**Hand-over after the customer visit: small FPV flying wing**

The customer sells radio-controlled aircraft from its own web shop. It wants a small electric flying wing, with no tail, which the pilot flies through a camera in the nose. Its buyers are hobby pilots who fly from parks and rough grass, often alone. Most of its returns today are parcels crushed in the post, chewed leading edges, and electrics ruined by a plug forced in backwards.

What they need:

- 10,000 aircraft a year.
- Span 600 mm. Flying mass 350 g with the camera in.
- Up to 70 km/h, and up to 12 minutes on a charge. Supply is a three-cell 11.1 V pack, with about 130 W at full throttle.
- Buyers fit their own camera: the common 22 mm wide type with an M12 lens, up to 15 g. The aircraft must also balance and fly without one.
- One person launches it by hand. It lands on its belly in grass, with no wheels.
- It travels by parcel post. No packed piece may be longer than 400 mm, and the buyer puts it together without tools.
- Nothing that the buyer plugs in may go in the wrong way round.
- The battery is changed at the field with cold fingers, so it must be quick to reach.
- Leading edges must stand up to stubble and twigs.
- It is sold in Europe, so the 5.8 GHz video link stays within 25 mW.

The maker is a bead-foam moulder that assembles by hand. Two limits to know: the only foam grade it runs comes out at 150 g/L, and its moulds do not fill free edges thinner than 3 mm.

**Design reasoning**

**What the flight asks of the airframe**

1. **Size for 400 g, aim for 350 g.** Foam at 150 g/L puts the mass target in doubt, so loads use 3.9 N of weight. The area is 2 × 0.118 × 0.215 + 0.156 × 0.17 = 0.077 m². At a lift coefficient of 0.8 it stalls near 10 m/s. A hard pull at 70 km/h (19.4 m/s) then gives (19.4/10)², about 4 g. Each outer panel carries a third of that, 5 N, centred 173 mm from the centreline.

2. **Swept wing with winglets.** Without a tail, the control surfaces need distance from the balance point. A straight wing of the same 118 mm mean chord would put its hinge about 65 mm behind it. With the leading edge swept 36.5°, the middle of the hinge lies 107 mm behind the balance mark at 90 mm from the nose joint. The tip is twisted nose-down by 4.1° (5.5 mm over 77 mm), so that the root stalls first.

3. **Propeller at the back.** In front, a 127 mm propeller would turn before the lens and meet the ground first. Behind, it leaves the nose free. The penalty is that it reaches 24.5 mm below the skids (63.5 mm radius, axis 39 mm up), so a rigid blade that stopped upright would strike the ground. The blades therefore fold: each swings aft on a 2 mm pin, 9.5 mm from the axis, and a stop keeps it from swinging forward. The speed controller brakes the motor for landing, and the air folds the blades. Fully folded, they stay about 25 mm above the soles of the skids; one that still hangs down gives way aft.

**Getting 600 mm into a 400 mm parcel**

4. **Two removable wings.** A one-piece wing fails the parcel limit. Split at the body, each wing with its winglet is about 360 mm long. A 5 × 5 mm carbon tube, 280 mm long with a 3.6 mm bore, stays in the body. At the joint it sees 5 N × 121 mm = 0.6 N m. With a section modulus of 17.5 mm³ that is 34 MPa, where pultruded carbon takes several hundred. The foam around the tube sees about 0.07 MPa.

5. **One thumb screw a side.** An M3 × 20 screw runs from a plywood plate in the bay wall to a tee nut in the wing's plywood root rib. Its 12 mm knurled head stands in the open bay, so no tool is needed. The servo plug is fixed in the wing root and enters a keyed socket as the wing slides home. A loose lead would leave that connection to the buyer.

**Elevons without separate hinges**

6. **The hinge is moulded with the wing.** Two glued-in hinges a side would mean 40,000 a year to align by hand. Instead the mould crushes the beads to a web 1.2 mm thick and 3.5 mm wide at the top skin. At 29° it strains 0.6 × 0.506 / 3.5 = 8.7 %. Round-ended slots finish it at both ends.

7. **Short servo arm.** The rod sits 7.5 mm out on the arm. With ±45° at the servo, the elevon moves about 26° up and 29° down. The arm's outer hole, at 10.8 mm, would give up to about 45° and strain the web nearly 14 %.

8. **Servo torque.** Air load at 70 km/h is 0.3 × 232 Pa × 0.0045 m² × 29 mm = 9 N mm. Bending the web adds an estimated 25 N mm. The servo's steady 50 N mm becomes at least 77 N mm at the elevon, since the linkage ratio is lowest near neutral, at 1.55. Stall puts 150/7.5 = 20 N into rod and horn near neutral, and up to 150/4.8 = 31 N at full down travel, where the arm's lever is shortest.

**Drive and supply**

9. **Motor.** An 1806 outrunner of 2,400 rpm per volt turns a 5 × 4.5 inch propeller directly. At 12 A it takes 133 W and, at 4 mN m/A, gives about 0.05 N m. Thrust is put at 4.5 N, above the weight, which helps after a weak throw, once the aircraft is clear of the hand. Thrust pushes the bell towards the mount, so a collar on the bell bears on the bearing's inner ring alone.

10. **Motor mount.** The motor's M2 screws enter from its front, which the closed body hides. So the motor is first screwed to an aluminium cross, and the cross is then screwed on from behind. It sits on a 4 mm plywood plate in a slot, with 4 mm of foam behind the plate, so a blade strike does not hang on glue alone.

11. **Pack and current.** 1,300 mAh at 11.1 V is 14.4 Wh, or 72 W on average over 12 minutes. Full throttle empties it in 6.5 minutes. The speed controller is rated 30 A, the motor plug 15 A and the fuse 20 A. The 5 V side needs about 1.75 A of the 2 A available.

12. **Balance by sliding the pack.** It moves about 8 mm each way, which shifts the balance point 108 × 8 / 398, about 2 mm. From end to end that is 4.3 mm, against the 3.5 mm that a 15 g camera shifts it (15 × 94 / 398). The travel lies slightly too far aft, however: without a camera, the balance point may stay up to 0.25 mm too far aft.

**Openings that close by themselves**

13. **Nose and hatch on magnets.** Latches in foam tear out; magnets let go in a knock. The nose sits on an oval spigot with two pairs, the hatch on a ledge with four. The camera pocket narrows to 21.6 mm, which grips a 22 mm camera, and has a stop behind it.

14. **Air and aerial.** Air enters by the nose holes and a hatch inlet, passes the speed controller and leaves at the tail. The 25 mW transmitter's aerial stands upright behind the battery and rises above it.

**How the pieces are made**

- Bodies, hatch, nose, wings, covers and winglets: moulded EPP bead foam. The body parts on the chord plane, deep rooms have 2° of draft, and trailing edges are 3 mm thick. Cells under the wings save mass.
- Edge guards: 0.4 mm PETG, vacuum-formed and trimmed.
- Ribs, side plates, collars, tray and motor plate: laser-cut plywood, with screw holes drilled in a jig where needed.
- Cross mount: stamped 5052 aluminium, anodised.
- Horns, backing plates, board seat and hatch handle: injection moulded. One horn serves both sides.
- Pushrods: bent and threaded spring wire.
- Flight controller: a four-layer board, with a gyro and an accelerometer.
- Bought: motor, propeller, servos, clevises, speed controller, radios, pack, connectors, carbon, magnets and screws.

**Order of assembly and service**

1. Glue nose magnets, tray, board seat, motor plate, side plates and root sockets into the lower body.
2. Lay in the cross tube with its collars, then the radios and aerial. Glue on the upper body and its magnets.
3. Build each wing: strip, guard, rib, horn, servo with rod, plug, cover, winglet. Slide it on and tighten the thumb screw; it comes off again for the parcel.
4. Screw the cross to the motor. Pass the motor's plug through the plate and under the tube, then screw the cross down.
5. Fit speed controller and flight controller, and plug in the leads.
6. Strap in the pack, close the hatch, fit the propeller, and put on the nose.

The hatch gives access to the pack, the speed controller, the board and both thumb screws.

**Check against the brief**

- 10,000 a year: not shown; the moulds and the hours of assembly for 100,000 foam pieces must be worked out.
- Span 600 mm: met, 2 × (293.5 + 6.2) = 599.4 mm over the winglets.
- Mass 350 g: missed, at an estimated 398 g with a 15 g camera. About 1,010 cm³ of foam weighs 152 g; a 50 g/L grade would save 100 g. To reach 350 g the foam must be about 60 g/L or lighter (1,010 × 0.09 = 91 g less, so 307 g, which leaves 43 g for errors in the estimate), with the hinge and the tube's seat tested again. The maker runs no such grade: may another moulder supply it?
- 70 km/h: to be tested. Drag is about 0.9 N at a coefficient of 0.05, against 4.5 N of static thrust; the thrust left at that speed must be worked out.
- 12 minutes: to be tested. It holds only at part throttle.
- 11.1 V and 130 W: met, with 133 W at 12 A.
- Camera: a 22 mm one fits. Balance at the 90 mm mark is estimated to be within reach with 15 g. Without a camera, the folding propeller's extra gram, 98 mm behind the mark, may leave it up to 0.25 mm too far aft (98 / 398). Both are to be tested. Lighter foam will shift the balance, so the pack and the other equipment must be placed anew to suit it.
- Hand launch and belly landing: to be tested. The folding propeller's thrust, mass and permitted speed are to be checked; without load the motor could turn it at 26,640 rpm (2,400 × 11.1). It also turns just behind the launching hand and can cut it: the flight controller keeps the motor off until the pilot has armed it and the accelerometer has sensed the throw. The motor starts 0.3 s after the push ends. By then a throw of 6 m/s has carried the aircraft 1.8 m, and from a level throw it has dropped 0.44 m at most. The pilot disarms it before picking it up. The lock is to be tested, also against a jolt that passes for a throw. Such a throw falls short of the 10 m/s stall speed. Thrust needs at least 0.35 s more for the rest (4 × 0.398 / 4.5), by which time a level throw may have dropped 2.1 m. An upward throw with the lighter foam must be worked out, then tested.
- Packed length 400 mm: met, 360 mm. No tools: met if the propeller is fitted before packing, since its nut needs a spanner.
- Parcel post: to be tested in its box.
- Plugs: met for battery and wings, which are keyed; the three-pin camera plug is to be tested with the cameras that buyers use. On the board, four three-pin plugs could still be swapped with each other at the factory, so they need different pin counts or a check of every aircraft.
- Battery access: one magnetic hatch, one plug and one strap; whether cold fingers can grip the hatch's 1.6 mm thick handle and part the XT60 plug is to be tested, and the handle thickened if they slip.
- Leading edges: guarded along the outer panels, bare foam at the roots and winglets; wear to be tested, and guards added there if the foam chews.
- Video 25 mW: not shown. The European limit counts the aerial's gain, and 25 mW into a dipole radiates 41 mW (× 1.64). The transmitter must be set to 15 mW, or be rated with its aerial.

Weak spots: elevon travel has no mechanical stop, only the radio's limits; the flight controller must cap it as well. The life of the foam web is unproven: a trial moulding must be flexed to full throw until it fails. With the pack at its worst setting, the stability margin falls to an estimated 5 % of the mean chord, so the pilot must be told to balance it at the mark.

The model that follows does not yet have the lighter foam or the equipment's new places. No aircraft should be sold before the folding propeller and the motor lock have been tested. The foam needs your answer, and the equipment its new places, before the moulds are ordered.

design.py (build123d, millimetres) builds the pieces and their assembly, and ends with product, the parts list, where each made piece names the folder of its shop programs. Its other words: bodies: what moves as one, the first standing still; joins: how the copies of a body hold; joints: a tree, each at 0 in the pose drawn; loops: pins that close a linkage; cables: drawn only; order: each copy with the way it comes from, and how far; show: about six seconds of the product at work; beside: lies by the product; in_place: wound, tied or threaded where it sits; limbs: a latch, tab or flap that bends as part of its piece; yearly: how many are made in a year; spec: the ratings, loads, sizes and flows of such a product; turn: leaves its place by turning; drives: what moves each axis; tools: tool points with their payload; balances: it walks, flies, swims or balances. Part 1 of 2:

FILE: design.py
"""FPV flying wing of 600 mm span: moulded EPP airframe, pusher propeller, two elevons, magnetic camera nose.

Airframe coordinates: x along the span (+x is the left wing), y aft from the nose joint, z up from the chord plane."""
import functools
import math

from build123d import *


CHORD_HEIGHT = 33  # chord plane above the soles of the skids
DRAFT = 2  # deep pockets in the foam
FIT = 0.1  # glue line round what is let into the foam
PLY = 2

# Pod: rows of (y, half width, height from the chord plane)
TAIL_Y = 170
POD_TOP = [(0, 42.5, 26.5), (21, 46, 30.5), (42, 46.5, 32), (63, 44.5, 32.5), (84, 40, 32.5), (105, 33.5, 31.5), (127, 27, 30), (148, 23.5, 28.5), (TAIL_Y, 21, 27)]
POD_BELLY = [(0, 42.5, 25), (21, 46, 29), (42, 47, 30), (63, 47, 30), (84, 46, 29), (105, 43, 27), (127, 37, 24), (148, 29, 20), (TAIL_Y, 21, 16)]
POD_FULLNESS = 2.5  # 2 would be an ellipse
POD_BLEND, TAIL_ROUND = 4, 2
SEAM_Y, SEAM_Z, SEAM_WIDTH = 11.5, 6.6, 0.8  # a line across the nose of each wing stub
SKID_X, SKID_Y, SKID_WIDTH = 14, (26, 124), 13

# Nose cap: rows of (y, half width, height, depth), and its joint with the body
NOSE = [(-31, 29.5, 13, 13.5), (-21, 33.8, 18, 17.8), (-10, 38.4, 22.8, 22), (0, 42.5, 26.5, 25)]
SPIGOT_SIZE, SPIGOT_LENGTH, SPIGOT_ROUND, BULKHEAD_Y = (36.5, 20), 4, 1, 5
CAMERA_HALF, CAMERA_Z, CAMERA_DEPTH = 12.5, (-10, 12.5), 14
CAMERA_GRIP, CAMERA_STOP_Y, CAMERA_WINDOW = 21.6, 1.5, 15  # the pocket narrows onto a 22 mm mini camera and stops it from behind
NOTCH_HALF, NOTCH_HEIGHT = 21.5, 4.5
NOSE_RIM, NOSE_RIM_HEIGHT = 2.2, 0.7
LENS_FRONT_D, LENS_BACK_D, LENS_Z = 17, 21, 0
NOSE_VENT_X, NOSE_VENT_SIZE = 19, (4.2, 2)
MAGNET_D, MAGNET_T, NOSE_MAGNET_X = 8, 2, 29
NOSE_LIES_AT, NOSE_LIES_TURN, NOSE_LIES_TILT = (91.2, -49.7, 24.4), 144, 22

# Aerofoils: share of the greatest ordinate at each share of the chord
STATIONS = (0.012, 0.05, 0.12, 0.21, 0.32, 0.45, 0.6, 0.76, 0.9)
ROOT_FOIL = (0.3, 0.49, 0.68, 0.85, 0.98, 1, 0.86, 0.56, 0.23)
WING_FOIL = (0.26, 0.52, 0.77, 0.94, 1, 0.9, 0.66, 0.35, 0.12)
TRAILING_EDGE = 3  # the thinnest free edge that the beads fill
# Wing sections: leading edge, trailing edge, height, depth, aerofoil
ROOT = ((59.5, 7, 0), (49.8, 166, 0), 17.4, 13.5, ROOT_FOIL)
SHOULDER = ((62, 8.5, 0), (52.5, 168.5, 0), 17.4, 13.5, ROOT_FOIL)
KINK = ((78, 26.5, 0), (76, 186, 0), 12.6, 6.2, WING_FOIL)
TIP = ((293.5, 186, 0), (286.5, 262.5, 5.5), 6.7, 2.6, WING_FOIL)
GUARD_FROM, GUARD_END, GUARD_DEPTH, GUARD_T = 8, 4, 8, 0.4  # measured along the leading edge from the kink and from the tip
WINGLET = [(-3, -4.5), (71, -2), (99, 43), (57, 41), (-3, 4)]  # aft and up from the tip's leading edge
WINGLET_T, WINGLET_TOP_T = 6.2, 5.2
TONGUE, TONGUE_LENGTH = ((14, 40), (0.7, 4.7)), 3

# Elevon: the top skin along the hinge, the web under it and the bevel behind it
# The mould closes on the loose beads and crushes them to a dense web 1.2 thick; over its land it strains under 9 percent at full throw.
HINGE_IN, HINGE_OUT = Vector(119, 169, 5.8), Vector(265, 226, 8.1)
HINGE_CREASE, HINGE_WEB, HINGE_LAND, HINGE_BEVEL, SLOT_WIDTH = 0.3, 1.2, 3.5, 50, 1.9
SLOT_LEAN = 15  # of the wing's own axes, which follow the hinge and the bevel
ELEVON_UP, ELEVON_DOWN = 27, 30

# Hatch: half of its outline, its ledge and the room under it
HATCH_HALF = 47.2
HATCH_FRONT = [(0, 18.5), (20, 19), (33, 21), (HATCH_HALF, 29.5)]
HATCH_REAR, HATCH_SLOPE = 123, 18  # the rear edge on the ledge; it leans aft, and guides the hatch into its seat
HATCH_GAP, LEDGE_Z = 0.35, 7.5
HATCH_ROOM = [(17, 28, 24.5), (45, 36, 27.5), (66, 39, 28), (87, 35.5, 28), (108, 29, 26), (131, 22, 24.5)]
HATCH_MAGNET_D = 6
HATCH_MAGNETS = [(s * 39.5, y) for s in (1, -1) for y in (35, 107)]
INLET = [(2.8, 30), (6.3, 42), (7.5, 55)]  # half width, y
INLET_FLOOR, INLET_ROOF = (31, 23.5), 29
OUTLET_HALF, OUTLET_Y, OUTLET_FLOOR = 3.8, (145.5, 164), (21.5, 27.6)
HANDLE_Y, HANDLE_T, HANDLE_SEAT, HANDLE_TOP = (110, 124), 1.6, 26.5, 38.5
HANDLE_FOOT, HANDLE_FOOT_T = (18, 7), 1.4

# Rooms in the body: half width, from y, to y, z of floor or roof
WELL = (24.5, BULKHEAD_Y, 94, -20)
SHELF = (38.5, 14, 100, -11)
BELLY_POCKETS = [(19, 14, 40, -24), (19, 64, 88, -24)]  # under the tray, for lightness
TUNNEL_FLOOR = (13, 118, TAIL_Y - 7, -7)
TUNNEL_ROOF = (13, 118, TAIL_Y - 7, 19)
FRONT_ROOF = (30, BULKHEAD_Y - 1, 34, 19)
AERIAL_ROOF = (10, 118, 144, 23)
OUTLET_FROM, OUTLET_ROOF = 122, 25.5
OPENINGS = [(38.5, 41, 100, LEDGE_Z + 1), (31, 23, 127.5, LEDGE_Z + 1)]
# Rooms of other shapes: outline, z of the floor
BOARD_ROOM = ([(31, 88), (31, 123), (16, 147), (-16, 147), (-31, 123), (-31, 88)], -14)
TRENCH = ([(-15, 9), (-15, 98), (-31, 98), (-31, 9)], -18)  # the speed controller stands here, on the side that offsets the propeller's torque
STUB_POCKET, STUB_POCKET_Z = [(42, 28), (53, 28), (52, 56), (42, 56)], -7.5  # for lightness
DECK = [(35, 144), (62, 144), (62, 172), (23.5, 172)]  # the thin trailing edge beside the pod belongs to the upper body
PIER_X, PIER_Y, PIER_TOP = (2, 24), (137, 148), 5  # holds the aerial

# Wing joint, measured aft along the joint from the leading edge
PLATE_AT, RIB_SIZE = 73, (52, 19)
SIDE_PLATE_SIZE, SIDE_PLATE_DEPTH = (36, 14), 13.5  # in the wall of the bay, so that the thumb screw's head stands free
THUMB_LENGTH, THUMB_HOLE = 20, 3.5  # DIN 464 M3
RIB_T, RIB_SCREW_PITCH, RIB_HOLE, RIB_COUNTERSINK = 3, 38, 2.2, 4.2
RIB_NUT = (3, 4, 9, 1.1, RIB_T - 0.6)  # M3 tee nut: thread, barrel, flange, its thickness, length of the barrel
SPAR, SPAR_Y, SPAR_LENGTH, COLLAR_X, COLLAR_SIZE = 5, 129, 280, 43, (11, 9.4)
# The servo's plug is set in the wing root, and enters a keyed socket in the body as the wing slides home.
LEAD_Y, LEAD_WIDTH, LEAD_HEIGHT, LEAD_TURN_X = 116.5, 5, 2.5, 154
PLUG_SIZE, PLUG_PITCH, PLUG_ENTERS = (14, 7.9, 2.6), 2.54, 8  # three-pin radio-control plug
ROOT_SOCKET_SIZE, ROOT_SOCKET_X = (18, 10.4, 5), 52.4
# The cover under each wing closes the cells, and the channels of the cross tube and the servo lead.
COVER = [(40, 109), (65, 109), (65, 45), (69, 45), (164, 111), (164, 147), (40, 147)]
CELLS = [[(69, 50.5), (98, 70.5), (98, 122.5), (69, 122.5)], [(102, 73.5), (128, 91.5), (128, 122.5), (102, 122.5)],
         [(132, 94.5), (160, 113.5), (160, 122.5), (132, 122.5)]]  # for lightness
SERVO_CELL = [(145, 120), (160, 120), (160, 143), (145, 143)]
CELL_SKIN = 3.5
STRIP_SIZE, STRIP_STATION, STRIP_SPAN = (1, 3), 2, (0.04, 0.95)
BALANCE_Y = 90  # 8 percent of the mean chord ahead of the neutral point; the battery slides 8 each way to reach it with a camera of 15 g, and to within about 0.25 without one

# Servo of 8 g, lying on its side: the ears' underside is its origin, the shaft points outboard
SERVO_AT = (179.2, 152, 6.1)
SERVO_LENGTH, SERVO_WIDTH, SERVO_EARS, SERVO_EAR_T = 19, 9, 25.5, 1.4  # the slim wing type, smaller than the common 9 g case
SERVO_LID = 2.5
SERVO_UP, SERVO_DOWN, SERVO_AXIS, SERVO_BOSS, SPLINE_D = 4.8, 15.2, 4.8, 3, 3.9
ARM_Z, ARM_T, ARM_REACH, ARM_HOLE = 9.5, 1.6, 12.5, 7.5
SERVO_THROW = 45
ARM_WELL_X, ARM_WELL_Y = 193.6, (141.5, 161)

# Linkage
ROD_D, ROD_CRANK, ROD_BEND, ROD_TAIL = 1.2, 2, 1.2, 3.5
ROD_PITCH, ROD_THREAD = 0.25, 7  # M1.2
ROD_X = SERVO_AT[0] + ARM_Z - ROD_CRANK
HORN_AT, HORN_TILT, HORN_FOOT, HORN_FOOT_T, HORN_BLADE_T = (ROD_X, 208.5, 5.3), -5.5, (11, 12), 1.6, (2.8, 1.5)
HORN_PIN, HORN_SCREWS, HORN_GRIP = (-9.7, 12.8), [(-3.3, 3.6), (3.3, -3.6)], 3.8
HORN_HOLE = 1.9
EYE_PLAY, EYE_LAND, EYE_FLARE = 0.05, 0.4, 15  # the holes of horn and arm are snug at the waist and flared, since the swept hinge rocks the rod
BACKING_T, POST_D, HORN_SQUEEZE = 1.2, 3.7, 0.4
CLEVIS_LENGTH, CLEVIS_THROAT, CLEVIS_WIDTH, CLEVIS_GAP, CLEVIS_D = 14, 8.5, 4.6, 2.6, 3.2
PIN_D, PIN_NECK = 1.5, 1.15

# Drive: 1806 outrunner with the standard 12 x 16 M2 pattern and M5 shaft, 5 x 4.5 inch propeller
MOTOR_Z, MOTOR_D, MOTOR_HEIGHT, MOTOR_STUD, MOTOR_BASE_T, STATOR_D, STATOR_STACK = 6, 23, 17, 13.5, 2.5, 18, 6
MOTOR_HOLES = [(6, 0), (-6, 0), (0, 8), (0, -8)]
MOTOR_Y = TAIL_Y - 4  # the motor plate stands in a slot, with this much foam behind it
BEARING_Z = (0.9, 10.5)
INNER_RING_D, THRUST_COLLAR = 2.8, 0.4  # the bell's collar puts the thrust on the inner ring alone
MOTOR_PLATE = [(12, 23), (18, 0), (15, -12.5)]  # half of its outline in x and z
MOTOR_PLATE_T, MOTOR_PLATE_R, MOTOR_PLATE_HOLE, MOUNT_PILOT = 4, 6, 16.6, 1.6
TAIL_OPENING, TAIL_OPENING_R = 27.6, 4.5
MOTOR_LEAD_R = 8.8
CROSS_T, CROSS_REACH, CROSS_ARM, CROSS_FILLET = 1.5, 14, 7, 4
CROSS_HOLES = [(0, 0, 5), *[(x, y, 2.2) for x, y in MOTOR_HOLES], *[(x * CROSS_REACH, y * CROSS_REACH, 2.4) for x, y in ((1, 0), (0, 1), (-1, 0), (0, -1))]]
HUB_D, HUB_T, PROP_BORE, PROP_ANGLE = 11.5, 7, 5.1, 24.5
# The blades fold aft: their pins' distance from the axis and diameter, height and width of a blade's eye, width of the hub's forks, thickness of their floor
FOLD_AT, FOLD_PIN_D, FOLD_EYE, FOLD_FORK, FOLD_STOP = 9.5, 2, (4.8, 4), 7.8, 1
# radius, width in the disc, rise from edge to edge, thickness
BLADE = [(13.5, 8.6, 5.2, 2.4), (20, 10.2, 6, 2), (30, 11.6, 6.1, 1.6), (40, 11.4, 5.2, 1.3), (50, 9.6, 3.5, 1), (57, 7.2, 2.3, 0.8), (61.5, 4.6, 1.4, 0.6), (63.5, 2, 0.6, 0.45)]
BLADE_EDGE = 0.25

# Equipment
TRAY_HALF, TRAY_Y = 23.2, (BULKHEAD_Y + 1.5, 92.5)
BATTERY_SIZE, BATTERY_Y = (35, 72, 23), 49  # in the middle of its travel
STRAP_Y, STRAP_WIDTH, STRAP_T = 52, 15, 1.2
BOARD_SIZE, BOARD_CORNER, BOARD_T, BOARD_Y = (46, 27), 2, 1.6, 109.5
BOARD_HOLES, BOARD_HOLE_D = 20, 2.4  # 20 mm flight-controller pattern
SEAT_HALF, SEAT_Y, SEAT_T, SEAT_FILLET, STOP_H = 13.5, (93, 123), 1.5, 0.6, 9  # the board's seat; its front wall is the battery's aft stop
STANDOFF_H, STANDOFF_D, STANDOFF_HOLE = 4, 4.6, 1.75
# JST PH sockets: pitch, the walls either side of the pins, height, and height with the plug in
PH_PITCH, PH_WALLS, PH_HEIGHT, PH_MATED, PH_HOLE = 2, (-2.8, 1.7), 6, 8, 0.75
SOCKET_X, SOCKET_STEP = 20.2, 8.95
# side, y from the middle of the board, pins; the throttle's is wider, so that no other plug fits it
SOCKETS = {"left servo": (1, SOCKET_STEP, 3), "receiver": (1, -SOCKET_STEP, 3), "right servo": (-1, SOCKET_STEP, 3), "video": (1, 0, 3), "throttle": (-1, -5, 4)}
ESC_SIZE, ESC_AT = (7, 34, 22), (-26.8, 41)  # on edge, in the air from the nose
RECEIVER_SIZE, RECEIVER_Y, VIDEO_SIZE, VIDEO_Y, RADIO_X = (11, 18, 3.5), 49, (13, 19, 4), 25, 31.2
AERIAL_AT, AERIAL_D, AERIAL_LENGTH = (7, 138.5, -4), 4, 26  # upright, behind and above the pack
XT60_SIZE, XT60_Y = (15.6, 16, 8), 57
MR30_SIZE, MR30_Y, MR30_PITCH = (11.6, 13, 5.2), 82, 3.5  # on edge behind the speed controller, clear of the pack
XT60_PITCH, FUSE_SIZE = 7.2, (4, 11, 8.8)
CAMERA_PLUG_SIZE, CAMERA_PLUG_AT = (6, 5, 3.2), (20.7, 39)
CORE_D, CORE_PITCH = 1.1, 1.25  # 26 AWG

# Marks that the steam vents of the moulds leave on the skin
VENT_D, VENT_HEIGHT = 4, 0.25
BODY_VENTS = [(43, 157.5), (30, 159.5), (36, 148), (45, 133.5), (33, 135), (52.3, 39), (52.5, 17), (40, 109), (24.5, 75), (18, 114), (14, 162), (14.5, 134.5), (34, 11.5),
              (42, 77), (50.2, 104), (21, 49), (23, 34)]
WING_VENTS = [(56, 156), (79.5, 172), (107.5, 186), (116, 159), (89, 143), (113, 125), (86, 109.5), (67, 101.5), (69, 67), (65.5, 132.5), (138, 199.5), (152, 151), (163, 205.5), (170.5, 184), (204, 182.5), (215, 171), (220, 226), (259, 207.5), (277, 249.5),
              (250, 241), (224, 205.5), (146, 116), (145, 140), (89.5, 53), (245, 183)]
FILLER_MARK, FILLER_D = (-22, 9.5), 11  # where the beads are blown in
NOSE_VENTS = [(6, 23.2), (-17, 22), (35.5, 14), (-35.5, 14), (39, -6), (-39, -6), (24, -20), (5, -22.5), (-19, -21), (4, 17), (-12, 17), (22, 11), FILLER_MARK, (21, -10), (-21, -10), (0, -16.5)]
NOSE_FACE_VENTS, POCKET_VENTS = (23, 11), [(10, -9), (-10, -9)]
WINGLET_VENTS = [(86, 35), (62, 27), (72, 9), (44, 17), (20, 9)]

# Places worked out from the sizes
TRAY_TOP = WELL[3] + PLY
BATTERY_TOP = TRAY_TOP + BATTERY_SIZE[2]
POWER_Z = BATTERY_TOP + STRAP_T + XT60_SIZE[2] / 2
PHASE_Z = TRENCH[1] + MR30_SIZE[0] / 2
FUSE_Y = XT60_Y - XT60_SIZE[1] - FUSE_SIZE[1] / 2
BOARD_Z = BOARD_ROOM[1] + STANDOFF_H
STANDOFFS = [(sx * BOARD_HOLES / 2, BOARD_Y + sy * BOARD_HOLES / 2) for sx in (1, -1) for sy in (1, -1)]
LEAD_Z = PLUG_SIZE[2] / 2
PLUG_X = ROOT_SOCKET_X - PLUG_ENTERS
HINGE_FLOOR = HINGE_CREASE + HINGE_WEB
SERVO_MIDDLE = SERVO_AXIS - SERVO_LENGTH / 2
SERVO_LEAD_Y = SERVO_AT[1] - 10
SERVO_WELL_X = SERVO_AT[0] - SERVO_DOWN - 0.3


def skin_point(lead, trail, height, station, share):
    """A point of an aerofoil's top skin, or of its underside if height is negative."""
    return Vector(lead) + (Vector(trail) - Vector(lead)) * station + Vector(0, 0, height * share + math.copysign(station * TRAILING_EDGE / 2, height))


def end_plane(section):
    """The upright plane of a wing section: x aft from its leading edge, y up, z outboard."""
    lead, trail = Vector(section[0]), Vector(section[1])
    aft = Vector(trail.X - lead.X, trail.Y - lead.Y, 0).normalized()
    return Plane(lead, x_dir=aft, z_dir=aft.cross(Vector(0, 0, 1)))


def on_side(plane, side):
    """A plane of the left side (1), or its like on the right (-1), whose y then points the other way."""
    flip = lambda v: Vector(side * v.X, v.Y, v.Z)
    return Plane(flip(plane.origin), x_dir=flip(plane.x_dir), z_dir=flip(plane.z_dir))


def facing_aft(y):
    """A plane across the body, with x to the left and y down."""
    return Plane((0, y, 0), x_dir=(1, 0, 0), z_dir=(0, 1, 0))


ROOT_PLANE, TIP_PLANE = end_plane(ROOT), end_plane(TIP)
PLATE_PLANE = ROOT_PLANE.shift_origin(ROOT_PLANE.from_local_coords((PLATE_AT, 0, 0)))
HINGE_WAY = (HINGE_OUT - HINGE_IN).normalized()
HINGE_PLANE = Plane(HINGE_IN, x_dir=Vector(0, 0, 1).cross(HINGE_WAY), z_dir=HINGE_WAY)
SLOT_NORMAL = Vector(1, 0, 0).rotate(Axis.Y, -SLOT_LEAN)
WING_AXES = Plane((0, 0, 0), x_dir=SLOT_NORMAL, z_dir=HINGE_WAY.cross(SLOT_NORMAL))
EDGE_WAY = (Vector(TIP[0]) - Vector(KINK[0])).normalized()
GUARD_PLANE = Plane(Vector(KINK[0]) + EDGE_WAY * GUARD_FROM, x_dir=EDGE_WAY, z_dir=EDGE_WAY.cross(Vector(0, 0, 1)))
GUARD_LENGTH = (Vector(TIP[0]) - Vector(KINK[0])).length - GUARD_FROM - GUARD_END
STRIP_ENDS = [skin_point(lead, trail, FIT - depth, STATIONS[STRIP_STATION], foil[STRIP_STATION]) for lead, trail, _, depth, foil in (KINK, TIP)]
STRIP_RUN = STRIP_ENDS[1] - STRIP_ENDS[0]
STRIP_PLANE = Plane(STRIP_ENDS[0] + STRIP_RUN * STRIP_SPAN[0], x_dir=Vector(0, 0, 1).cross(STRIP_RUN), z_dir=STRIP_RUN)
STRIP_LENGTH = round(STRIP_RUN.length * (STRIP_SPAN[1] - STRIP_SPAN[0]))
SERVO_PLANE = Plane(SERVO_AT, x_dir=(0, 1, 0), z_dir=(1, 0, 0))
HORN_PLACE = Location(HORN_AT, (HORN_TILT, 0, 0))
ARM_POINT = Vector(SERVO_AT) + Vector(ARM_Z, 0, ARM_HOLE)
PIN_POINT = (HORN_PLACE * Pos(0, *HORN_PIN)).position
ROD_REACH = math.hypot(PIN_POINT.Y - ARM_POINT.Y, PIN_POINT.Z - ARM_POINT.Z)
ROD_SLOPE = math.degrees(math.asin((PIN_POINT.Z - ARM_POINT.Z) / ROD_REACH))
ROD_LENGTH = round(ROD_REACH - CLEVIS_THROAT - 1, 1)
MOTOR_PLACE = Plane((0, MOTOR_Y, MOTOR_Z), x_dir=(1, 0, 0), z_dir=(0, 1, 0)).location
BOTTOM = (Align.CENTER, Align.CENTER, Align.MIN)
TOP = (Align.CENTER, Align.CENTER, Align.MAX)


# Sections and cutters that several pieces share

def oval(y, half, height, depth, seam=-90):
    """A section of the pod at y; its curve starts and ends at the angle seam."""
    points = []
    for k in range(24):
        c, s = math.cos(math.radians(seam + 15 * k)), math.sin(math.radians(seam + 15 * k))
        r = (abs(c) ** POD_FULLNESS + abs(s) ** POD_FULLNESS) ** (-1 / POD_FULLNESS)
        points.append(Vector(half * r * c, y, (height if s > 0 else depth) * r * s))
    return Face(Wire([Edge.make_spline(points, periodic=True, parameters=list(range(25)))]))


def aerofoil(lead, trail, height, depth, foil):
    """A wing section: one curve from the trailing edge round the nose and back, and a blunt edge."""
    top, under = ([skin_point(lead, trail, h, s, f) for s, f in zip((*STATIONS, 1), (*foil, 0))] for h in (height, -depth))
    points = top[::-1] + [Vector(lead)] + under
    steps = [math.sqrt(s) for s in (*STATIONS, 1)]
    return Face(Wire([Edge.make_spline(points, parameters=[-s for s in steps[::-1]] + [0] + steps), Edge.make_line(points[-1], points[0])]))


def block(x, y, z):
    """A box between two values on each axis."""
    return Solid.make_box(abs(x[1] - x[0]), abs(y[1] - y[0]), abs(z[1] - z[0]), Plane((min(x), min(y), min(z))))


def room(half, y0, y1, z, corner=3):
    """A drafted pocket from the chord plane to a floor or roof at z."""
    with BuildPart() as pocket:
        with BuildSketch():
            with Locations((0, (y0 + y1) / 2)):
                RectangleRounded(2 * half, y1 - y0, corner)
        extrude(amount=abs(z), taper=DRAFT)
        extrude(pocket.faces().sort_by(Axis.Z)[0], amount=1)
        if z < 0:
            mirror(about=Plane.XY, mode=Mode.REPLACE)
    return pocket.part


def upright(outline, z0, z1, corner=0, taper=0):
    """A prism on an outline in plan, from z0 to z1."""
    with BuildPart() as prism:
        with BuildSketch(Plane.XY.offset(z0)) as plan:
            Polygon(*outline, align=None)
            if corner:
                fillet(plan.vertices(), corner)
        extrude(amount=abs(z1 - z0), dir=(0, 0, math.copysign(1, z1 - z0)), taper=taper)
    return prism.part


def flared_hole(d, length):
    """Along z through the origin: a short land of that diameter, which opens out to both sides."""
    mouth = d / 2 + (length - EYE_LAND) / 2 * math.tan(math.radians(EYE_FLARE))
    with BuildPart() as hole:
        with BuildSketch(Plane.XZ):
            Polygon((0, -length / 2), (mouth, -length / 2), (d / 2, -EYE_LAND / 2), (d / 2, EYE_LAND / 2), (mouth, length / 2), (0, length / 2), align=None)
        revolve(axis=Axis.Z)
    return hole.part


def vent_marks(skin, spots, way):
    """The low round pips where lines along way, through the spots, meet the skin."""
    marks = []
    for spot in spots:
        start = Vector(spot) - Vector(way) * 100
        point, normal = min(skin.find_intersection_points(Axis(start, way)), key=lambda hit: (hit[0] - start).length)
        marks.append(Solid.make_cylinder(VENT_D / 2, 0.8 + VENT_HEIGHT, Plane(point - normal * 0.8, z_dir=normal)))
    return marks


def motor_plate_outline(play):
    """It follows the tail's section, and is widest on the chord plane, where the body parts."""
    half = [(x + play, MOTOR_Z - z - math.copysign(play, z) * bool(z)) for x, z in MOTOR_PLATE]
    with BuildSketch() as outline:
        Polygon(*half, *[(-x, v) for x, v in half[::-1]], align=None)
        fillet(outline.vertices().filter_by(lambda v: abs(v.Y - MOTOR_Z) > 1), MOTOR_PLATE_R + play)
    return outline.sketch


def body_seats():
    """What both body halves hold between them: side plates, thumb screws, root sockets, spar collars, motor plate."""
    length, width, height = ROOT_SOCKET_SIZE
    with BuildPart() as seats:
        for side in (1, -1):
            with BuildSketch(on_side(PLATE_PLANE, side).offset(-SIDE_PLATE_DEPTH)), Locations((0, side)):
                RectangleRounded(SIDE_PLATE_SIZE[0] + 2 * FIT, SIDE_PLATE_SIZE[1] + 2 + 2 * FIT, 2)
            extrude(amount=-6)
            with Locations(on_side(PLATE_PLANE, side)):
                Cylinder(THUMB_HOLE / 2, 2 * SIDE_PLATE_DEPTH + 2)
            with Locations((side * (ROOT_SOCKET_X - length / 2 + 2), LEAD_Y, LEAD_Z)):
                Box(length + 4, width + FIT, height + FIT)
            with Locations((side * COLLAR_X, SPAR_Y, SPAR / 2)):
                Box(PLY + FIT, COLLAR_SIZE[0] + FIT, COLLAR_SIZE[1] + FIT)
        extrude(MOTOR_PLACE * motor_plate_outline(FIT), amount=MOTOR_PLATE_T, dir=(0, -1, 0))
        with BuildSketch(Plane(MOTOR_PLACE).offset(-1)):
            RectangleRounded(TAIL_OPENING, TAIL_OPENING, TAIL_OPENING_R)
        extrude(amount=TAIL_Y - MOTOR_Y + 3)
    return seats.solids()


def spar_groove():
    return block((-SPAR_LENGTH / 2 - 1, SPAR_LENGTH / 2 + 1), (SPAR_Y - SPAR / 2 - FIT, SPAR_Y + SPAR / 2 + FIT), (-1, SPAR + FIT))


def lead_groove(x0, x1):
    return block((x0, x1), (LEAD_Y - LEAD_WIDTH / 2, LEAD_Y + LEAD_WIDTH / 2), (-1, LEAD_HEIGHT))


def spigot(play, y0, y1):
    return Solid.extrude(oval(y0, SPIGOT_SIZE[0] + play, SPIGOT_SIZE[1] + play, SPIGOT_SIZE[1] + play), (0, y1 - y0, 0))


def half_body(rows, way):
    """The pod and the wing stub, blended, above (1) or below (-1) the chord plane."""
    with BuildPart() as half:
        loft([oval(y, width, height, height, seam=-90 * way) for y, width, height in rows])
        loft([aerofoil(*[(side * x, y, z) for x, y, z in ROOT[:2]], *ROOT[2:]) for side in (-1, 1)], ruled=True)
        split(bisect_by=Plane.XY, keep=Keep.TOP if way > 0 else Keep.BOTTOM)
        fillet([e for e in half.edges() if e.length > 120 and 20 < abs(e.center().X) < 48 and abs(e.center().Z) > 3], POD_BLEND)
        fillet(half.faces().sort_by(Axis.Y)[-1].edges().sort_by(SortBy.LENGTH)[-1], TAIL_ROUND)
    return half.part


# Body and hatch

@functools.cache
def top_skin():
    with BuildPart() as skin:
        add(half_body(POD_TOP, 1))
        add(vent_marks(skin.part, [(s * x, y, 0) for x, y in BODY_VENTS for s in (1, -1)] + [(0, 91, 0)], (0, 0, -1)))
    return skin.part


def hatch_space(gap):
    """All that lies over the ledge inside the hatch's outline, grown by gap."""
    front = [(s * (x + gap * x / HATCH_HALF), y - gap) for s, part in ((-1, HATCH_FRONT[:0:-1]), (1, HATCH_FRONT)) for x, y in part]
    with BuildPart() as space:
        for rise in (0, 40):
            rear = HATCH_REAR + gap + rise * math.tan(math.radians(HATCH_SLOPE))
            with BuildSketch(Plane.XY.offset(LEDGE_Z + rise)) as outline:
                with BuildLine():
                    Spline(*front)
                    Polyline(front[-1], (front[-1][0], rear), (front[0][0], rear), front[0])
                make_face()
                fillet(outline.vertices(), 2.5 + gap)
        loft(ruled=True)
    return space.part


def magnet_seats(z0, z1):
    return [Solid.make_cylinder(HATCH_MAGNET_D / 2 + FIT / 2, z1 - z0, Plane((x, y, z0))) for x, y in HATCH_MAGNETS]


def deck_spaces():
    with BuildPart() as spaces:
        with BuildSketch(Plane.XY.offset(1)):
            Polygon(*DECK, align=None)
            mirror(about=Plane.YZ)
        extrude(amount=20, dir=(0, 0, -1))
    return spaces.solids()


@functools.cache
def upper_skin():
    with BuildPart() as skin:
        add(top_skin())
        for space in deck_spaces():
            add(belly_skin() & space)
    return skin.part


def upper_body_from_above():
    with BuildPart() as outlet:
        with BuildSketch(Plane.YZ):
            Polygon((OUTLET_Y[0], OUTLET_FLOOR[0]), (OUTLET_Y[1], OUTLET_FLOOR[1]), (OUTLET_Y[1], 35), (OUTLET_Y[0], 35), align=None)
        extrude(amount=OUTLET_HALF, both=True)
    seams = [block((s * 47, s * 61), (SEAM_Y - SEAM_WIDTH / 2, SEAM_Y + SEAM_WIDTH / 2), (SEAM_Z, 12)) for s in (1, -1)]
    return [hatch_space(HATCH_GAP), *magnet_seats(LEDGE_Z - MAGNET_T, LEDGE_Z + 1), outlet.part, *seams]


def upper_body_from_below():
    rooms = [room(*size) for size in (FRONT_ROOF, *OPENINGS, TUNNEL_ROOF, AERIAL_ROOF)]
    riser = block((-OUTLET_HALF, OUTLET_HALF), (OUTLET_FROM, OUTLET_Y[0]), (0, OUTLET_ROOF))
    return [*rooms, riser, spigot(FIT, -1, BULKHEAD_Y), *body_seats(), spar_groove(), lead_groove(-36, 36)]


def make_upper_body():
    with BuildPart() as body:
        add(upper_skin())
        for cutter in upper_body_from_above() + upper_body_from_below():
            add(cutter, mode=Mode.SUBTRACT)
    return body.part


@functools.cache
def belly_skin():
    with BuildPart() as skin:
        add(spigot(0, -SPIGOT_LENGTH, BULKHEAD_Y))
        fillet(skin.edges().sort_by(Axis.Y)[0], SPIGOT_ROUND)
        add(half_body(POD_BELLY, -1))
        with BuildSketch(Plane.XY.offset(-CHORD_HEIGHT + 14)):
            with Locations(*[(s * SKID_X, sum(SKID_Y) / 2) for s in (1, -1)]):
                SlotOverall(SKID_Y[1] - SKID_Y[0], SKID_WIDTH, rotation=90)
        extrude(amount=-14, taper=12)  # the skids are also the grip for the launch
        fillet(skin.edges().group_by(Axis.Z)[0], 2)
    return skin.part


def pier():
    return block((PIER_X[0], TUNNEL_FLOOR[0] - 1), PIER_Y, (-1, PIER_TOP))


@functools.cache
def lower_skin():
    with BuildPart() as skin:
        add(belly_skin())
        add(pier())
        add(deck_spaces(), mode=Mode.SUBTRACT)
    return skin.part


def lower_body_from_above():
    x, y, z = AERIAL_AT
    under_pier = block(PIER_X, PIER_Y, (-20, PIER_TOP))
    rooms = [room(*size) for size in (WELL, SHELF, *BELLY_POCKETS)] + [upright(TRENCH[0], 1, TRENCH[1], 3, DRAFT)]
    aft_rooms = [room(*TUNNEL_FLOOR) - under_pier, upright(BOARD_ROOM[0], 1, BOARD_ROOM[1], 3, DRAFT) - under_pier]
    stubs = [upright([(s * u, v) for u, v in STUB_POCKET][::s], 1, STUB_POCKET_Z, 3, DRAFT) for s in (1, -1)]
    strap_way = block((-TRAY_HALF + 2, TRAY_HALF - 2), (STRAP_Y - STRAP_WIDTH / 2 - 1, STRAP_Y + STRAP_WIDTH / 2 + 1), (WELL[3] - STRAP_T - 0.4, WELL[3] + 1))
    seat = block((-SEAT_HALF - 2 * FIT, SEAT_HALF + 2 * FIT), (SEAT_Y[0] - 2, SEAT_Y[1] + FIT), (BOARD_ROOM[1] - SEAT_T, BOARD_ROOM[1] + 1))
    aerial = [Solid.make_cylinder(AERIAL_D / 2 + FIT / 2, PIER_TOP - z + 1, Plane(AERIAL_AT)), block((x - 1, x + 1), (y - 3, y + 1), (z - 6, z + 1))]
    return [*rooms, *aft_rooms, *stubs, strap_way, seat, *aerial, *body_seats()]


def lower_body_from_front():
    front, back = -SPIGOT_LENGTH - 30, BULKHEAD_Y + 1.5
    half = [(CAMERA_HALF, front), (CAMERA_HALF, 1 - SPIGOT_LENGTH), (CAMERA_GRIP / 2, CAMERA_STOP_Y - 2), (CAMERA_GRIP / 2, CAMERA_STOP_Y), (CAMERA_WINDOW / 2, CAMERA_STOP_Y), (CAMERA_WINDOW / 2, back)]
    with BuildPart() as openings:
        add(upright(half + [(-x, y) for x, y in half[::-1]], *CAMERA_Z))
        with BuildSketch(facing_aft(back)):
            SlotOverall(2 * NOTCH_HALF, NOTCH_HEIGHT)
        extrude(amount=front - back)
        with BuildSketch(facing_aft(MAGNET_T - SPIGOT_LENGTH)):
            with GridLocations(2 * NOSE_MAGNET_X, 0, 2, 1):
                Circle(MAGNET_D / 2 + FIT / 2)
        extrude(amount=-30)
    return openings.solids()


def make_lower_body():
    with BuildPart() as body:
        add(lower_skin())
        for cutter in lower_body_from_above() + lower_body_from_front():
            add(cutter, mode=Mode.SUBTRACT)
    return body.part


def hatch_from_above():
    (_, y0), (_, y1) = INLET[0], INLET[-1]
    with BuildPart() as inlet:
        with BuildSketch(Plane.XY.offset(20)):
            with BuildLine():
                ThreePointArc(*INLET)
                ThreePointArc(*[(-x, y) for x, y in INLET])
                for x, y in (INLET[0], INLET[-1]):
                    Line((-x, y), (x, y))
            make_face()
        extrude(amount=20, dir=(0, 0, 1))
        split(bisect_by=Plane((0, y0, INLET_FLOOR[0]), z_dir=(0, INLET_FLOOR[0] - INLET_FLOOR[1], y1 - y0)))
    return [inlet.part]


def hatch_from_below():
    half, lip = INLET[-1]
    with BuildPart() as hollow:
        loft([oval(y, width, height, height) for y, width, height in HATCH_ROOM])
        add(block((-half - 3.5, half + 3.5), (HATCH_ROOM[0][0] - 1, lip), (INLET_FLOOR[1] - 3.5, 40)), mode=Mode.SUBTRACT)  # floor of the inlet
    throat = block((-half + 0.5, half - 0.5), (lip, lip + 14), (10, INLET_ROOF))
    along, across = (size / 2 + FIT for size in HANDLE_FOOT)
    handle_foot = Pos(0, sum(HANDLE_Y) / 2) * block((-across, across), (-along, along), (10, HANDLE_SEAT))
    handle_slit = block((-HANDLE_T / 2 - FIT / 2, HANDLE_T / 2 + FIT / 2), (HANDLE_Y[0] - FIT, HANDLE_Y[1] + FIT), (10, 36))
    return [hollow.part, throat, handle_foot, handle_slit, *magnet_seats(LEDGE_Z - 1, LEDGE_Z + MAGNET_T)]


@functools.cache
def hatch_skin():
    return top_skin() & hatch_space(0)


def make_hatch():
    with BuildPart() as hatch:
        add(hatch_skin())
        for cutter in hatch_from_above() + hatch_from_below():
            add(cutter, mode=Mode.SUBTRACT)
    return hatch.part


def make_hatch_handle():
    """Pushed up through the hatch until its foot bears; x runs aft from its front edge, y up from the foot."""
    length, height = HANDLE_Y[1] - HANDLE_Y[0], HANDLE_TOP - HANDLE_SEAT
    with BuildPart() as handle:
        with BuildSketch() as outline:
            Polygon((0, -HANDLE_FOOT_T / 2), (length, -HANDLE_FOOT_T / 2), (length, height), (4, height), (0, height - 5), align=None)
            fillet(outline.vertices().filter_by(lambda v: v.Y > 1), 1.5)
            with Locations((length / 2 + 1.3, height - 2.2), (length / 2 + 1.3, height - 5)):
                SlotOverall(7, 1.4, mode=Mode.SUBTRACT)
        extrude(amount=HANDLE_T / 2, both=True)
        with BuildSketch():
            with Locations((length / 2, -HANDLE_FOOT_T / 2)):
                Rectangle(HANDLE_FOOT[0], HANDLE_FOOT_T)
        extrude(amount=HANDLE_FOOT[1] / 2, both=True, taper=0.6)
    return handle.part


# Nose cap

@functools.cache
def nose_skin():
    with BuildPart() as skin:
        loft([oval(*row) for row in NOSE])
        fillet(skin.edges().sort_by(Axis.Y)[0], 1.5)
        extrude(oval(NOSE[0][0] + NOSE_RIM_HEIGHT, *[size - NOSE_RIM for size in NOSE[0][1:]]), amount=2, dir=(0, -1, 0), mode=Mode.SUBTRACT)
        add(vent_marks(skin.part, [(p.position.X, 0, LENS_Z + p.position.Y) for p in GridLocations(*NOSE_FACE_VENTS, 2, 2).local_locations], (0, 1, 0)))
    return skin.part


def nose_from_behind():
    front = NOSE[0][0] - 1
    with BuildPart() as hollow:
        add(spigot(FIT, -SPIGOT_LENGTH, 1))
        with BuildSketch(facing_aft(-SPIGOT_LENGTH)):
            with Locations((0, -sum(CAMERA_Z) / 2)):
                RectangleRounded(2 * CAMERA_HALF + 2, CAMERA_Z[1] - CAMERA_Z[0] + 4, 1.5)
        extrude(amount=-CAMERA_DEPTH, taper=DRAFT)
        with Locations(facing_aft(front)), Locations((0, -LENS_Z)):  # clears an M12 lens
            Cone(LENS_FRONT_D / 2, LENS_BACK_D / 2, -front - SPIGOT_LENGTH - CAMERA_DEPTH + 0.5, align=BOTTOM)
        with BuildSketch(facing_aft(0)):
            with Locations(*[(s * NOSE_VENT_X, -LENS_Z) for s in (1, -1)]):
                Ellipse(*NOSE_VENT_SIZE)
        extrude(amount=front)
        with Locations(facing_aft(0)), GridLocations(2 * NOSE_MAGNET_X, 0, 2, 1):
            Cylinder(MAGNET_D / 2 + FIT / 2, SPIGOT_LENGTH + MAGNET_T, align=TOP)
        for x, z in NOSE_VENTS:  # sunk, so that the joint closes
            on_rim = (abs(x) / SPIGOT_SIZE[0]) ** POD_FULLNESS + (abs(z) / SPIGOT_SIZE[1]) ** POD_FULLNESS > 1
            with Locations(facing_aft(0 if on_rim else -SPIGOT_LENGTH)), Locations((x, -z)):
                Cylinder(VENT_D / 2, 2 * VENT_HEIGHT)
        with Locations(facing_aft(-SPIGOT_LENGTH)), Locations((FILLER_MARK[0], -FILLER_MARK[1])):
            Cylinder(FILLER_D / 2, VENT_HEIGHT)
        with Locations(facing_aft(-SPIGOT_LENGTH - CAMERA_DEPTH)), Locations(*[(x, -z) for x, z in POCKET_VENTS]):
            Cylinder(VENT_D / 2, 2 * VENT_HEIGHT)
    return hollow.solids()


def make_nose_cap():
    with BuildPart() as cap:
        add(nose_skin())
        add(nose_from_behind(), mode=Mode.SUBTRACT)
    return cap.part


# Wings

@functools.cache
def wing_loft():
    with BuildPart() as wing:
        loft([aerofoil(*section) for section in (ROOT, SHOULDER, KINK, TIP)], ruled=True)
    return wing.part


def tongue(plane, play):
    (u0, u1), (v0, v1) = TONGUE
    return plane * block((u0 - play, u1 + play), (v0 - play, v1 + play), (-1, TONGUE_LENGTH + play))


@functools.cache
def wing_skin():
    with BuildPart() as skin:
        add(wing_loft())
        add(vent_marks(wing_loft(), [(x, y, 0) for x, y in WING_VENTS], (0, 0, -1)))
        add(tongue(TIP_PLANE, 0))
    return skin.part


def along_hinge(corners):
    """A groove of that section (aft, up from the top skin) from one slot to the other."""
    with BuildPart() as groove:
        with BuildSketch(HINGE_PLANE.offset(-20)):
            Polygon(*corners, align=None)
        extrude(amount=(HINGE_OUT - HINGE_IN).length + 40, dir=HINGE_WAY)
        add(block((HINGE_IN.X, HINGE_OUT.X), (0, 300), (-30, 30)), mode=Mode.INTERSECT)
    return groove.part


def horn_seat(z0, z1):
    return HORN_PLACE * block((-HORN_FOOT[0] / 2 - 0.3, HORN_FOOT[0] / 2 + 0.3), (-HORN_FOOT[1] / 2 - 0.3, HORN_FOOT[1] / 2 + 0.3), (z0, z1))


def wing_from_above(side):
    x, y, z = SERVO_AT
    deep = (z - SERVO_WIDTH / 2, 20)
    span = lambda length: (y + SERVO_MIDDLE - length / 2 - 0.3, y + SERVO_MIDDLE + length / 2 + 0.3)
    servo = [block((SERVO_WELL_X, x + SERVO_UP + SERVO_BOSS + 0.3), span(SERVO_LENGTH), deep),
             block((x - 0.2, x + SERVO_EAR_T + 0.2), span(SERVO_EARS), deep),
             block((x + SERVO_UP, ARM_WELL_X), ARM_WELL_Y, deep)]
    with BuildPart() as slots:  # their round ends start no tear
        with BuildSketch(Plane.XY.offset(-8)), Locations(*[(end.X, end.Y + 20 - HINGE_LAND) for end in (HINGE_IN, HINGE_OUT)]):
            SlotOverall(40, SLOT_WIDTH, rotation=90)
        extrude(amount=28)
    posts = [Solid.make_cylinder(POST_D / 2 + 0.25, 14, Plane((HORN_PLACE * Pos(side * u, v, -HORN_GRIP / 2)).position - Vector(0, 0, 7))) for u, v in HORN_SCREWS]
    land = HINGE_LAND / 2
    crease = along_hinge([(-land, -HINGE_CREASE), (land, -HINGE_CREASE), (land + 2, 1.2), (-land - 2, 1.2)])
    return [*servo, *slots.solids(), crease, horn_seat(0, 4), *posts]


def cover_space(play):
    with BuildPart() as space:
        with BuildSketch():
            Polygon(*COVER, align=None)
            offset(amount=play, kind=Kind.INTERSECTION)
        extrude(amount=20, dir=(0, 0, -1))
    return space.part


def cells(outlines, way):
    """Rooms that reach from the chord plane up (1) or down (-1) to within a skin's thickness of the outside."""
    inside = Pos(0, 0, -way * CELL_SKIN) * wing_loft()
    return [upright(outline, -way / 2, way * 20, 3) & inside for outline in outlines]


def wing_from_below():
    drop, land = 10, HINGE_LAND / 2
    hinge = along_hinge([(-land, -HINGE_FLOOR), (-land - 0.8, -HINGE_FLOOR - drop), (land + drop * math.tan(math.radians(HINGE_BEVEL)), -HINGE_FLOOR - drop), (land, -HINGE_FLOOR)])
    to_servo = block((LEAD_TURN_X, SERVO_WELL_X), (SERVO_LEAD_Y - 5, SERVO_LEAD_Y + 4), (-1, SERVO_AT[2] + 0.7))  # the servo's plug passes through
    strip = STRIP_PLANE * block((-STRIP_SIZE[0] / 2 - FIT / 2, STRIP_SIZE[0] / 2 + FIT / 2), (-3, STRIP_SIZE[1]), (-0.5, STRIP_LENGTH + 0.5))
    length, width, height = PLUG_SIZE
    plug = block((PLUG_X - 4, PLUG_X + length), (LEAD_Y - (width + FIT) / 2, LEAD_Y + (width + FIT) / 2), (-1, height + FIT))
    return [hinge, cover_space(FIT), *cells([*CELLS, SERVO_CELL], 1), spar_groove(), lead_groove(PLUG_X, LEAD_TURN_X), plug, to_servo, strip,
            horn_seat(-HORN_GRIP - 5, -HORN_GRIP - HORN_SQUEEZE)]


def wing_from_root():
    with BuildPart() as seat:
        with BuildSketch(PLATE_PLANE.offset(RIB_T)):
            RectangleRounded(RIB_SIZE[0] + 2 * FIT, RIB_SIZE[1] + 2 * FIT, 4)
        extrude(amount=-40)
        with Locations(PLATE_PLANE):
            Cylinder(RIB_NUT[2] / 2 + 0.3, RIB_T + RIB_NUT[3] + 2.5, align=BOTTOM)
            with GridLocations(RIB_SCREW_PITCH, 0, 2, 1):
                Cylinder(0.7, 12.5, align=BOTTOM)
    return seat.solids()


def wing(side):
    """Wing and elevon in one moulding, turned into its own axes; the horn's screws lie the same way on both sides."""
    with BuildPart() as panel:
        add(wing_skin())
        for cutter in wing_from_above(side) + wing_from_below() + wing_from_root():
            add(cutter, mode=Mode.SUBTRACT)
    return WING_AXES.to_local_coords(panel.part)


def handed(shape, side):
    """The left piece (1), or its mirror image for the right side (-1)."""
    with BuildPart() as piece:
        add(shape)
        if side < 0:
            mirror(about=Plane.XZ, mode=Mode.REPLACE)
    return piece.part


def make_left_wing():
    return handed(wing(1), 1)


def make_right_wing():
    return handed(wing(-1), -1)


@functools.cache
def cover_skin():
    with BuildPart() as skin:
        add(wing_loft())
        add(cover_space(0), mode=Mode.INTERSECT)
        add(vent_marks(wing_loft(), [(KINK[0][0] + 8, BALANCE_Y, 0)], (0, 0, 1)))  # balance mark
    return skin.part


def cover_from_above():
    return cells(CELLS[:2], -1)


def make_left_wing_cover():
    """Closes the cells and channels from below"""
    with BuildPart() as cover:
        add(cover_skin())
        for cutter in cover_from_above():
            add(cutter, mode=Mode.SUBTRACT)
    return cover.part


def make_right_wing_cover():
    return handed(make_left_wing_cover(), -1)


@functools.cache
def winglet_skin():
    top = Vector(*WINGLET[2])
    with BuildPart() as fin:
        with BuildSketch() as outline:
            Polygon(*WINGLET, align=None)
            fillet(outline.vertices().filter_by(lambda v: v.X < 0), 4)
            fillet(outline.vertices().filter_by(lambda v: 50 < v.X < 60), 12)
            fillet(outline.vertices().filter_by(lambda v: v.X > 70), 2.2)
        extrude(amount=WINGLET_T + 1)
        thinning = top.normalized() * (WINGLET_T - WINGLET_TOP_T) / top.length
        split(bisect_by=Plane((0, 0, WINGLET_T), z_dir=thinning + Vector(0, 0, 1)), keep=Keep.BOTTOM)
        fillet([e for face in fin.faces().sort_by(SortBy.AREA)[-2:] for e in face.edges()], 1.7)
        plain = fin.part
        for way in (1, -1):
            add(vent_marks(plain, [(u, v, 0) for u, v in WINGLET_VENTS if way < 0 or v > 12], (0, 0, way)))
    return fin.part


def make_left_winglet():
    with BuildPart() as fin:
        add(winglet_skin())
        add(tongue(Plane.XY, FIT), mode=Mode.SUBTRACT)
    return fin.part


def make_right_winglet():
    return handed(make_left_winglet(), -1)


def edge_loft(grow):
    """The outer panel, thickened by grow round its nose, in the guard's axes."""
    ahead = Vector(0, -grow / EDGE_WAY.X, 0)
    sections = [aerofoil(Vector(lead) + ahead, trail, height + 1.3 * grow, depth + 1.6 * grow, foil) for lead, trail, height, depth, foil in (KINK, TIP)]
    return GUARD_PLANE.to_local_coords(Solid.make_loft([s.outer_wire() for s in sections], ruled=True))


def make_left_edge_guard():
    with BuildPart() as guard:
        add(edge_loft(GUARD_T))
        add(block((0, GUARD_LENGTH), (-20, 20), (-GUARD_DEPTH, 5)), mode=Mode.INTERSECT)
        add(edge_loft(0), mode=Mode.SUBTRACT)
    return guard.part


def make_right_edge_guard():
    return handed(make_left_edge_guard(), -1)


# Plywood

def make_side_plate():
    with BuildPart() as plate:
        with BuildSketch():
            RectangleRounded(*SIDE_PLATE_SIZE, 2.5)
            Circle(THUMB_HOLE / 2, mode=Mode.SUBTRACT)
        extrude(amount=PLY)
    return plate.part


def make_root_rib():
    with BuildPart() as rib:
        with BuildSketch():
            RectangleRounded(*RIB_SIZE, 4)
            Circle(RIB_NUT[1] / 2, mode=Mode.SUBTRACT)
        extrude(amount=RIB_T)
        with Locations((0, 0, RIB_T)), GridLocations(RIB_SCREW_PITCH, 0, 2, 1):
            CounterSinkHole(RIB_HOLE / 2, RIB_COUNTERSINK / 2, counter_sink_angle=90)
    return rib.part


def make_spar_collar():
    with BuildPart() as collar:
        with BuildSketch():
            RectangleRounded(*COLLAR_SIZE, 1)
            Rectangle(SPAR + FIT, SPAR + FIT, mode=Mode.SUBTRACT)
        extrude(amount=PLY)
    return collar.part


def make_battery_tray():
    with BuildPart() as tray:
        with BuildSketch():
            with Locations((0, sum(TRAY_Y) / 2)):
                RectangleRounded(2 * TRAY_HALF, TRAY_Y[1] - TRAY_Y[0], 3)
            with Locations((0, STRAP_Y)), GridLocations(BATTERY_SIZE[0] + STRAP_T, 0, 2, 1):
                SlotOverall(STRAP_WIDTH + 3, 2.4, rotation=90, mode=Mode.SUBTRACT)
            with Locations((0, TRAY_Y[0] + 18), (0, TRAY_Y[1] - 18)):
                RectangleRounded(27, 26, 4, mode=Mode.SUBTRACT)
        extrude(amount=PLY)
    return tray.part

def make_motor_plate():
    """Its opening passes air, the motor's leads with their plug, and the heads of the motor's screws."""
    with BuildPart() as plate:
        with BuildSketch():
            add(motor_plate_outline(0))
            Circle(MOTOR_PLATE_HOLE / 2, mode=Mode.SUBTRACT)
            with PolarLocations(MOTOR_HOLES[2][1], 2, 135):
                Circle(2.3, mode=Mode.SUBTRACT)
            with Locations((0, 1.5 - MOTOR_LEAD_R)):
                RectangleRounded(6.5, 6, 1.5, mode=Mode.SUBTRACT)
            with PolarLocations(CROSS_REACH, 4, 45):
                Circle(MOUNT_PILOT / 2, mode=Mode.SUBTRACT)
        extrude(amount=MOTOR_PLATE_T)
    return plate.part


# Propeller drive

def make_cross_mount():
    with BuildPart() as cross:
        with BuildSketch() as outline:
            for turn in (0, 90):
                SlotCenterToCenter(2 * CROSS_REACH, CROSS_ARM, rotation=turn)
            fillet(outline.vertices().filter_by(lambda v: math.hypot(v.X, v.Y) < CROSS_ARM), CROSS_FILLET)
            for x, y, d in CROSS_HOLES:
                with Locations((x, y)):
                    Circle(d / 2, mode=Mode.SUBTRACT)
        extrude(amount=CROSS_T)
    return cross.part


def blade_section(radius, width, rise, thick):
    """An aerofoil with a round nose toward the motor, a cambered back that faces forward and a thin trailing edge."""
    at = lambda s, lift: Vector(radius, width * (s - 0.5), HUB_T / 2 + rise * (s - 0.5) + lift)
    swell = [(0.04, 0.45), (0.15, 0.85), (0.35, 1), (0.7, 0.65), (1, 0)]
    back, face = ([at(s, way * (BLADE_EDGE / 2 + share * f * (thick - BLADE_EDGE))) for s, f in swell] for way, share in ((-1, 0.8), (1, 0.2)))
    steps = [math.sqrt(s) for s, _ in swell]
    skin = Edge.make_spline(back[::-1] + [at(0, 0)] + face, parameters=[-s for s in steps[::-1]] + [0] + steps)
    return Face(Wire([skin, Edge.make_line(face[-1], back[-1])]))


def make_propeller_hub():
    """A fork on each side holds a blade; the fork's floor stops the blade from swinging forward."""
    reach, inner, gap = FOLD_AT + 3.3, FOLD_AT - FOLD_EYE[0] / 2 - 0.4, FOLD_EYE[1] / 2 + 0.1
    half = [(reach, 0), (reach, HUB_T - 2.2), (reach - 2, HUB_T)]
    with BuildPart() as hub:
        with BuildSketch(Plane.XZ):
            Polygon(*half, *[(-x, z) for x, z in half[::-1]], align=None)
        extrude(amount=FOLD_FORK / 2, both=True)
        Cylinder(HUB_D / 2, HUB_T, align=BOTTOM)
        Hole(PROP_BORE / 2)
        for s in (1, -1):
            add(block((s * inner, s * (reach + 1)), (-gap, gap), (FOLD_STOP, HUB_T + 1)), mode=Mode.SUBTRACT)
        with Locations(*[(s * FOLD_AT, 0, HUB_T / 2) for s in (1, -1)]):
            Cylinder(FOLD_PIN_D / 2, 20, rotation=(90, 0, 0), mode=Mode.SUBTRACT)
    return hub.part


def make_propeller_blade():
    """It lies along x, as it turns; its root stays clear of the fork all the way aft."""
    height, width = FOLD_EYE
    with BuildPart() as blade:
        loft([blade_section(*row) for row in BLADE])
        with BuildSketch(Plane.XZ):
            with Locations((FOLD_AT + 3.5, HUB_T / 2)):
                SlotCenterToCenter(7, height)
        extrude(amount=width / 2, both=True)
        with Locations((FOLD_AT, 0, HUB_T / 2)):
            Cylinder((FOLD_PIN_D + EYE_PLAY) / 2, 20, rotation=(90, 0, 0), mode=Mode.SUBTRACT)
    return blade.part


def make_blade_pin():
    with BuildPart() as pin:
        Cylinder(FOLD_PIN_D / 2, FOLD_FORK)
    return pin.part


def make_motor_base():
    with BuildPart() as base:
        with BuildSketch():
            Circle(MOTOR_D / 2 - 0.5)
            with PolarLocations(MOTOR_D / 2 - 1, 4, 45):
                Circle(4.2, mode=Mode.SUBTRACT)  # open between the four arms
            with Locations(*MOTOR_HOLES):
                Circle(1, mode=Mode.SUBTRACT)
        extrude(amount=MOTOR_BASE_T)
        Cylinder(3.5, BEARING_Z[1] + 2.5, align=BOTTOM)
        Hole(2)
        Cylinder(2.5, BEARING_Z[0] + 2.5, align=BOTTOM, mode=Mode.SUBTRACT)
        with Locations((0, 0, BEARING_Z[1])):
            Cylinder(2.5, 2.5, align=BOTTOM, mode=Mode.SUBTRACT)
    return base.part


def make_motor_stator():
    with BuildPart() as stator:
        with Locations((0, 0, MOTOR_HEIGHT / 2)):
            Cylinder(STATOR_D / 2, STATOR_STACK)  # tips of the laminated teeth
            Cylinder(STATOR_D / 2 - 0.8, STATOR_STACK + 3)  # coils
            fillet(stator.edges().group_by(Axis.Z)[0] + stator.edges().group_by(Axis.Z)[-1], 1.2)
            Cylinder(3.5, MOTOR_HEIGHT, mode=Mode.SUBTRACT)
            with PolarLocations(STATOR_D / 2 - 1.5, 12):
                Box(5, 0.7, MOTOR_HEIGHT, mode=Mode.SUBTRACT)
    return stator.part


def make_motor_bearing():
    with BuildPart() as bearing:
        Cylinder(2.5, 2.5, align=BOTTOM)
        Hole(1.01)
        for z in (0, 2.3):  # shields
            with BuildSketch(Plane.XY.offset(z)):
                Circle(2.1)
                Circle(INNER_RING_D / 2, mode=Mode.SUBTRACT)
            extrude(amount=0.2, mode=Mode.SUBTRACT)
    return bearing.part


def make_motor_bell():
    ring, seat = MOTOR_D / 2 - 0.9, BEARING_Z[1] + 2.6
    with BuildPart() as bell:
        with BuildSketch(Plane.XZ):
            Polygon((0, 0.2), (1, 0.2), (1, 0.4), (1.9, 0.4), (1.9, 0.8), (1, 0.8), (1, seat),  # shaft and circlip
                    (INNER_RING_D / 2, seat), (INNER_RING_D / 2, seat + THRUST_COLLAR), (3.4, seat + THRUST_COLLAR), (3.4, MOTOR_HEIGHT - 3),
                    (ring, MOTOR_HEIGHT - 3), (ring, MOTOR_BASE_T + 1.5), (MOTOR_D / 2, MOTOR_BASE_T + 1.5), (MOTOR_D / 2, MOTOR_HEIGHT - 3), (MOTOR_D / 2 - 2, MOTOR_HEIGHT - 1.2),
                    (5, MOTOR_HEIGHT - 1), (5, MOTOR_HEIGHT), (2.5, MOTOR_HEIGHT), (2.5, MOTOR_HEIGHT + MOTOR_STUD - 0.5), (2, MOTOR_HEIGHT + MOTOR_STUD), (0, MOTOR_HEIGHT + MOTOR_STUD), align=None)
        revolve(axis=Axis.Z)
        with Locations((0, 0, MOTOR_HEIGHT / 2)), PolarLocations(STATOR_D / 2 + 1.05, 14):
            Box(1.5, 3.2, STATOR_STACK + 1)  # magnets
        with Locations((0, 0, MOTOR_HEIGHT - 2)), PolarLocations(7.3, 6):
            Cylinder(1.8, 3, mode=Mode.SUBTRACT)  # air windows
    return bell.part


# Elevon drives

def make_servo_case():
    with BuildPart() as case:
        with Locations((SERVO_MIDDLE, 0, -SERVO_DOWN)):
            Box(SERVO_LENGTH, SERVO_WIDTH, SERVO_UP + SERVO_DOWN, align=BOTTOM)
        fillet(case.edges(), 0.5)
        with BuildSketch(Plane.XY.offset(SERVO_LID - SERVO_DOWN)), Locations((SERVO_MIDDLE, 0)):  # seam of the lid
            Rectangle(SERVO_LENGTH + 1, SERVO_WIDTH + 1)
            RectangleRounded(SERVO_LENGTH - 0.4, SERVO_WIDTH - 0.4, 0.5, mode=Mode.SUBTRACT)
        extrude(amount=0.25, mode=Mode.SUBTRACT)
        with BuildSketch():
            with Locations((SERVO_MIDDLE, 0)):
                RectangleRounded(SERVO_EARS, SERVO_WIDTH - 0.4, 0.8)
                with GridLocations(SERVO_EARS - 3.2, 0, 2, 1):
                    Circle(0.8, mode=Mode.SUBTRACT)
        extrude(amount=SERVO_EAR_T)
        with BuildSketch(Plane.XY.offset(SERVO_UP - 0.5)):
            Circle(SERVO_WIDTH / 2 - 0.2)
            with Locations((-5, 0)):
                Circle(2.3)
        extrude(amount=SERVO_BOSS + 0.5)
        with Locations((0, 0, SERVO_UP + SERVO_BOSS)):
            Hole(SPLINE_D / 2 + 0.05, 4)
    return case.part
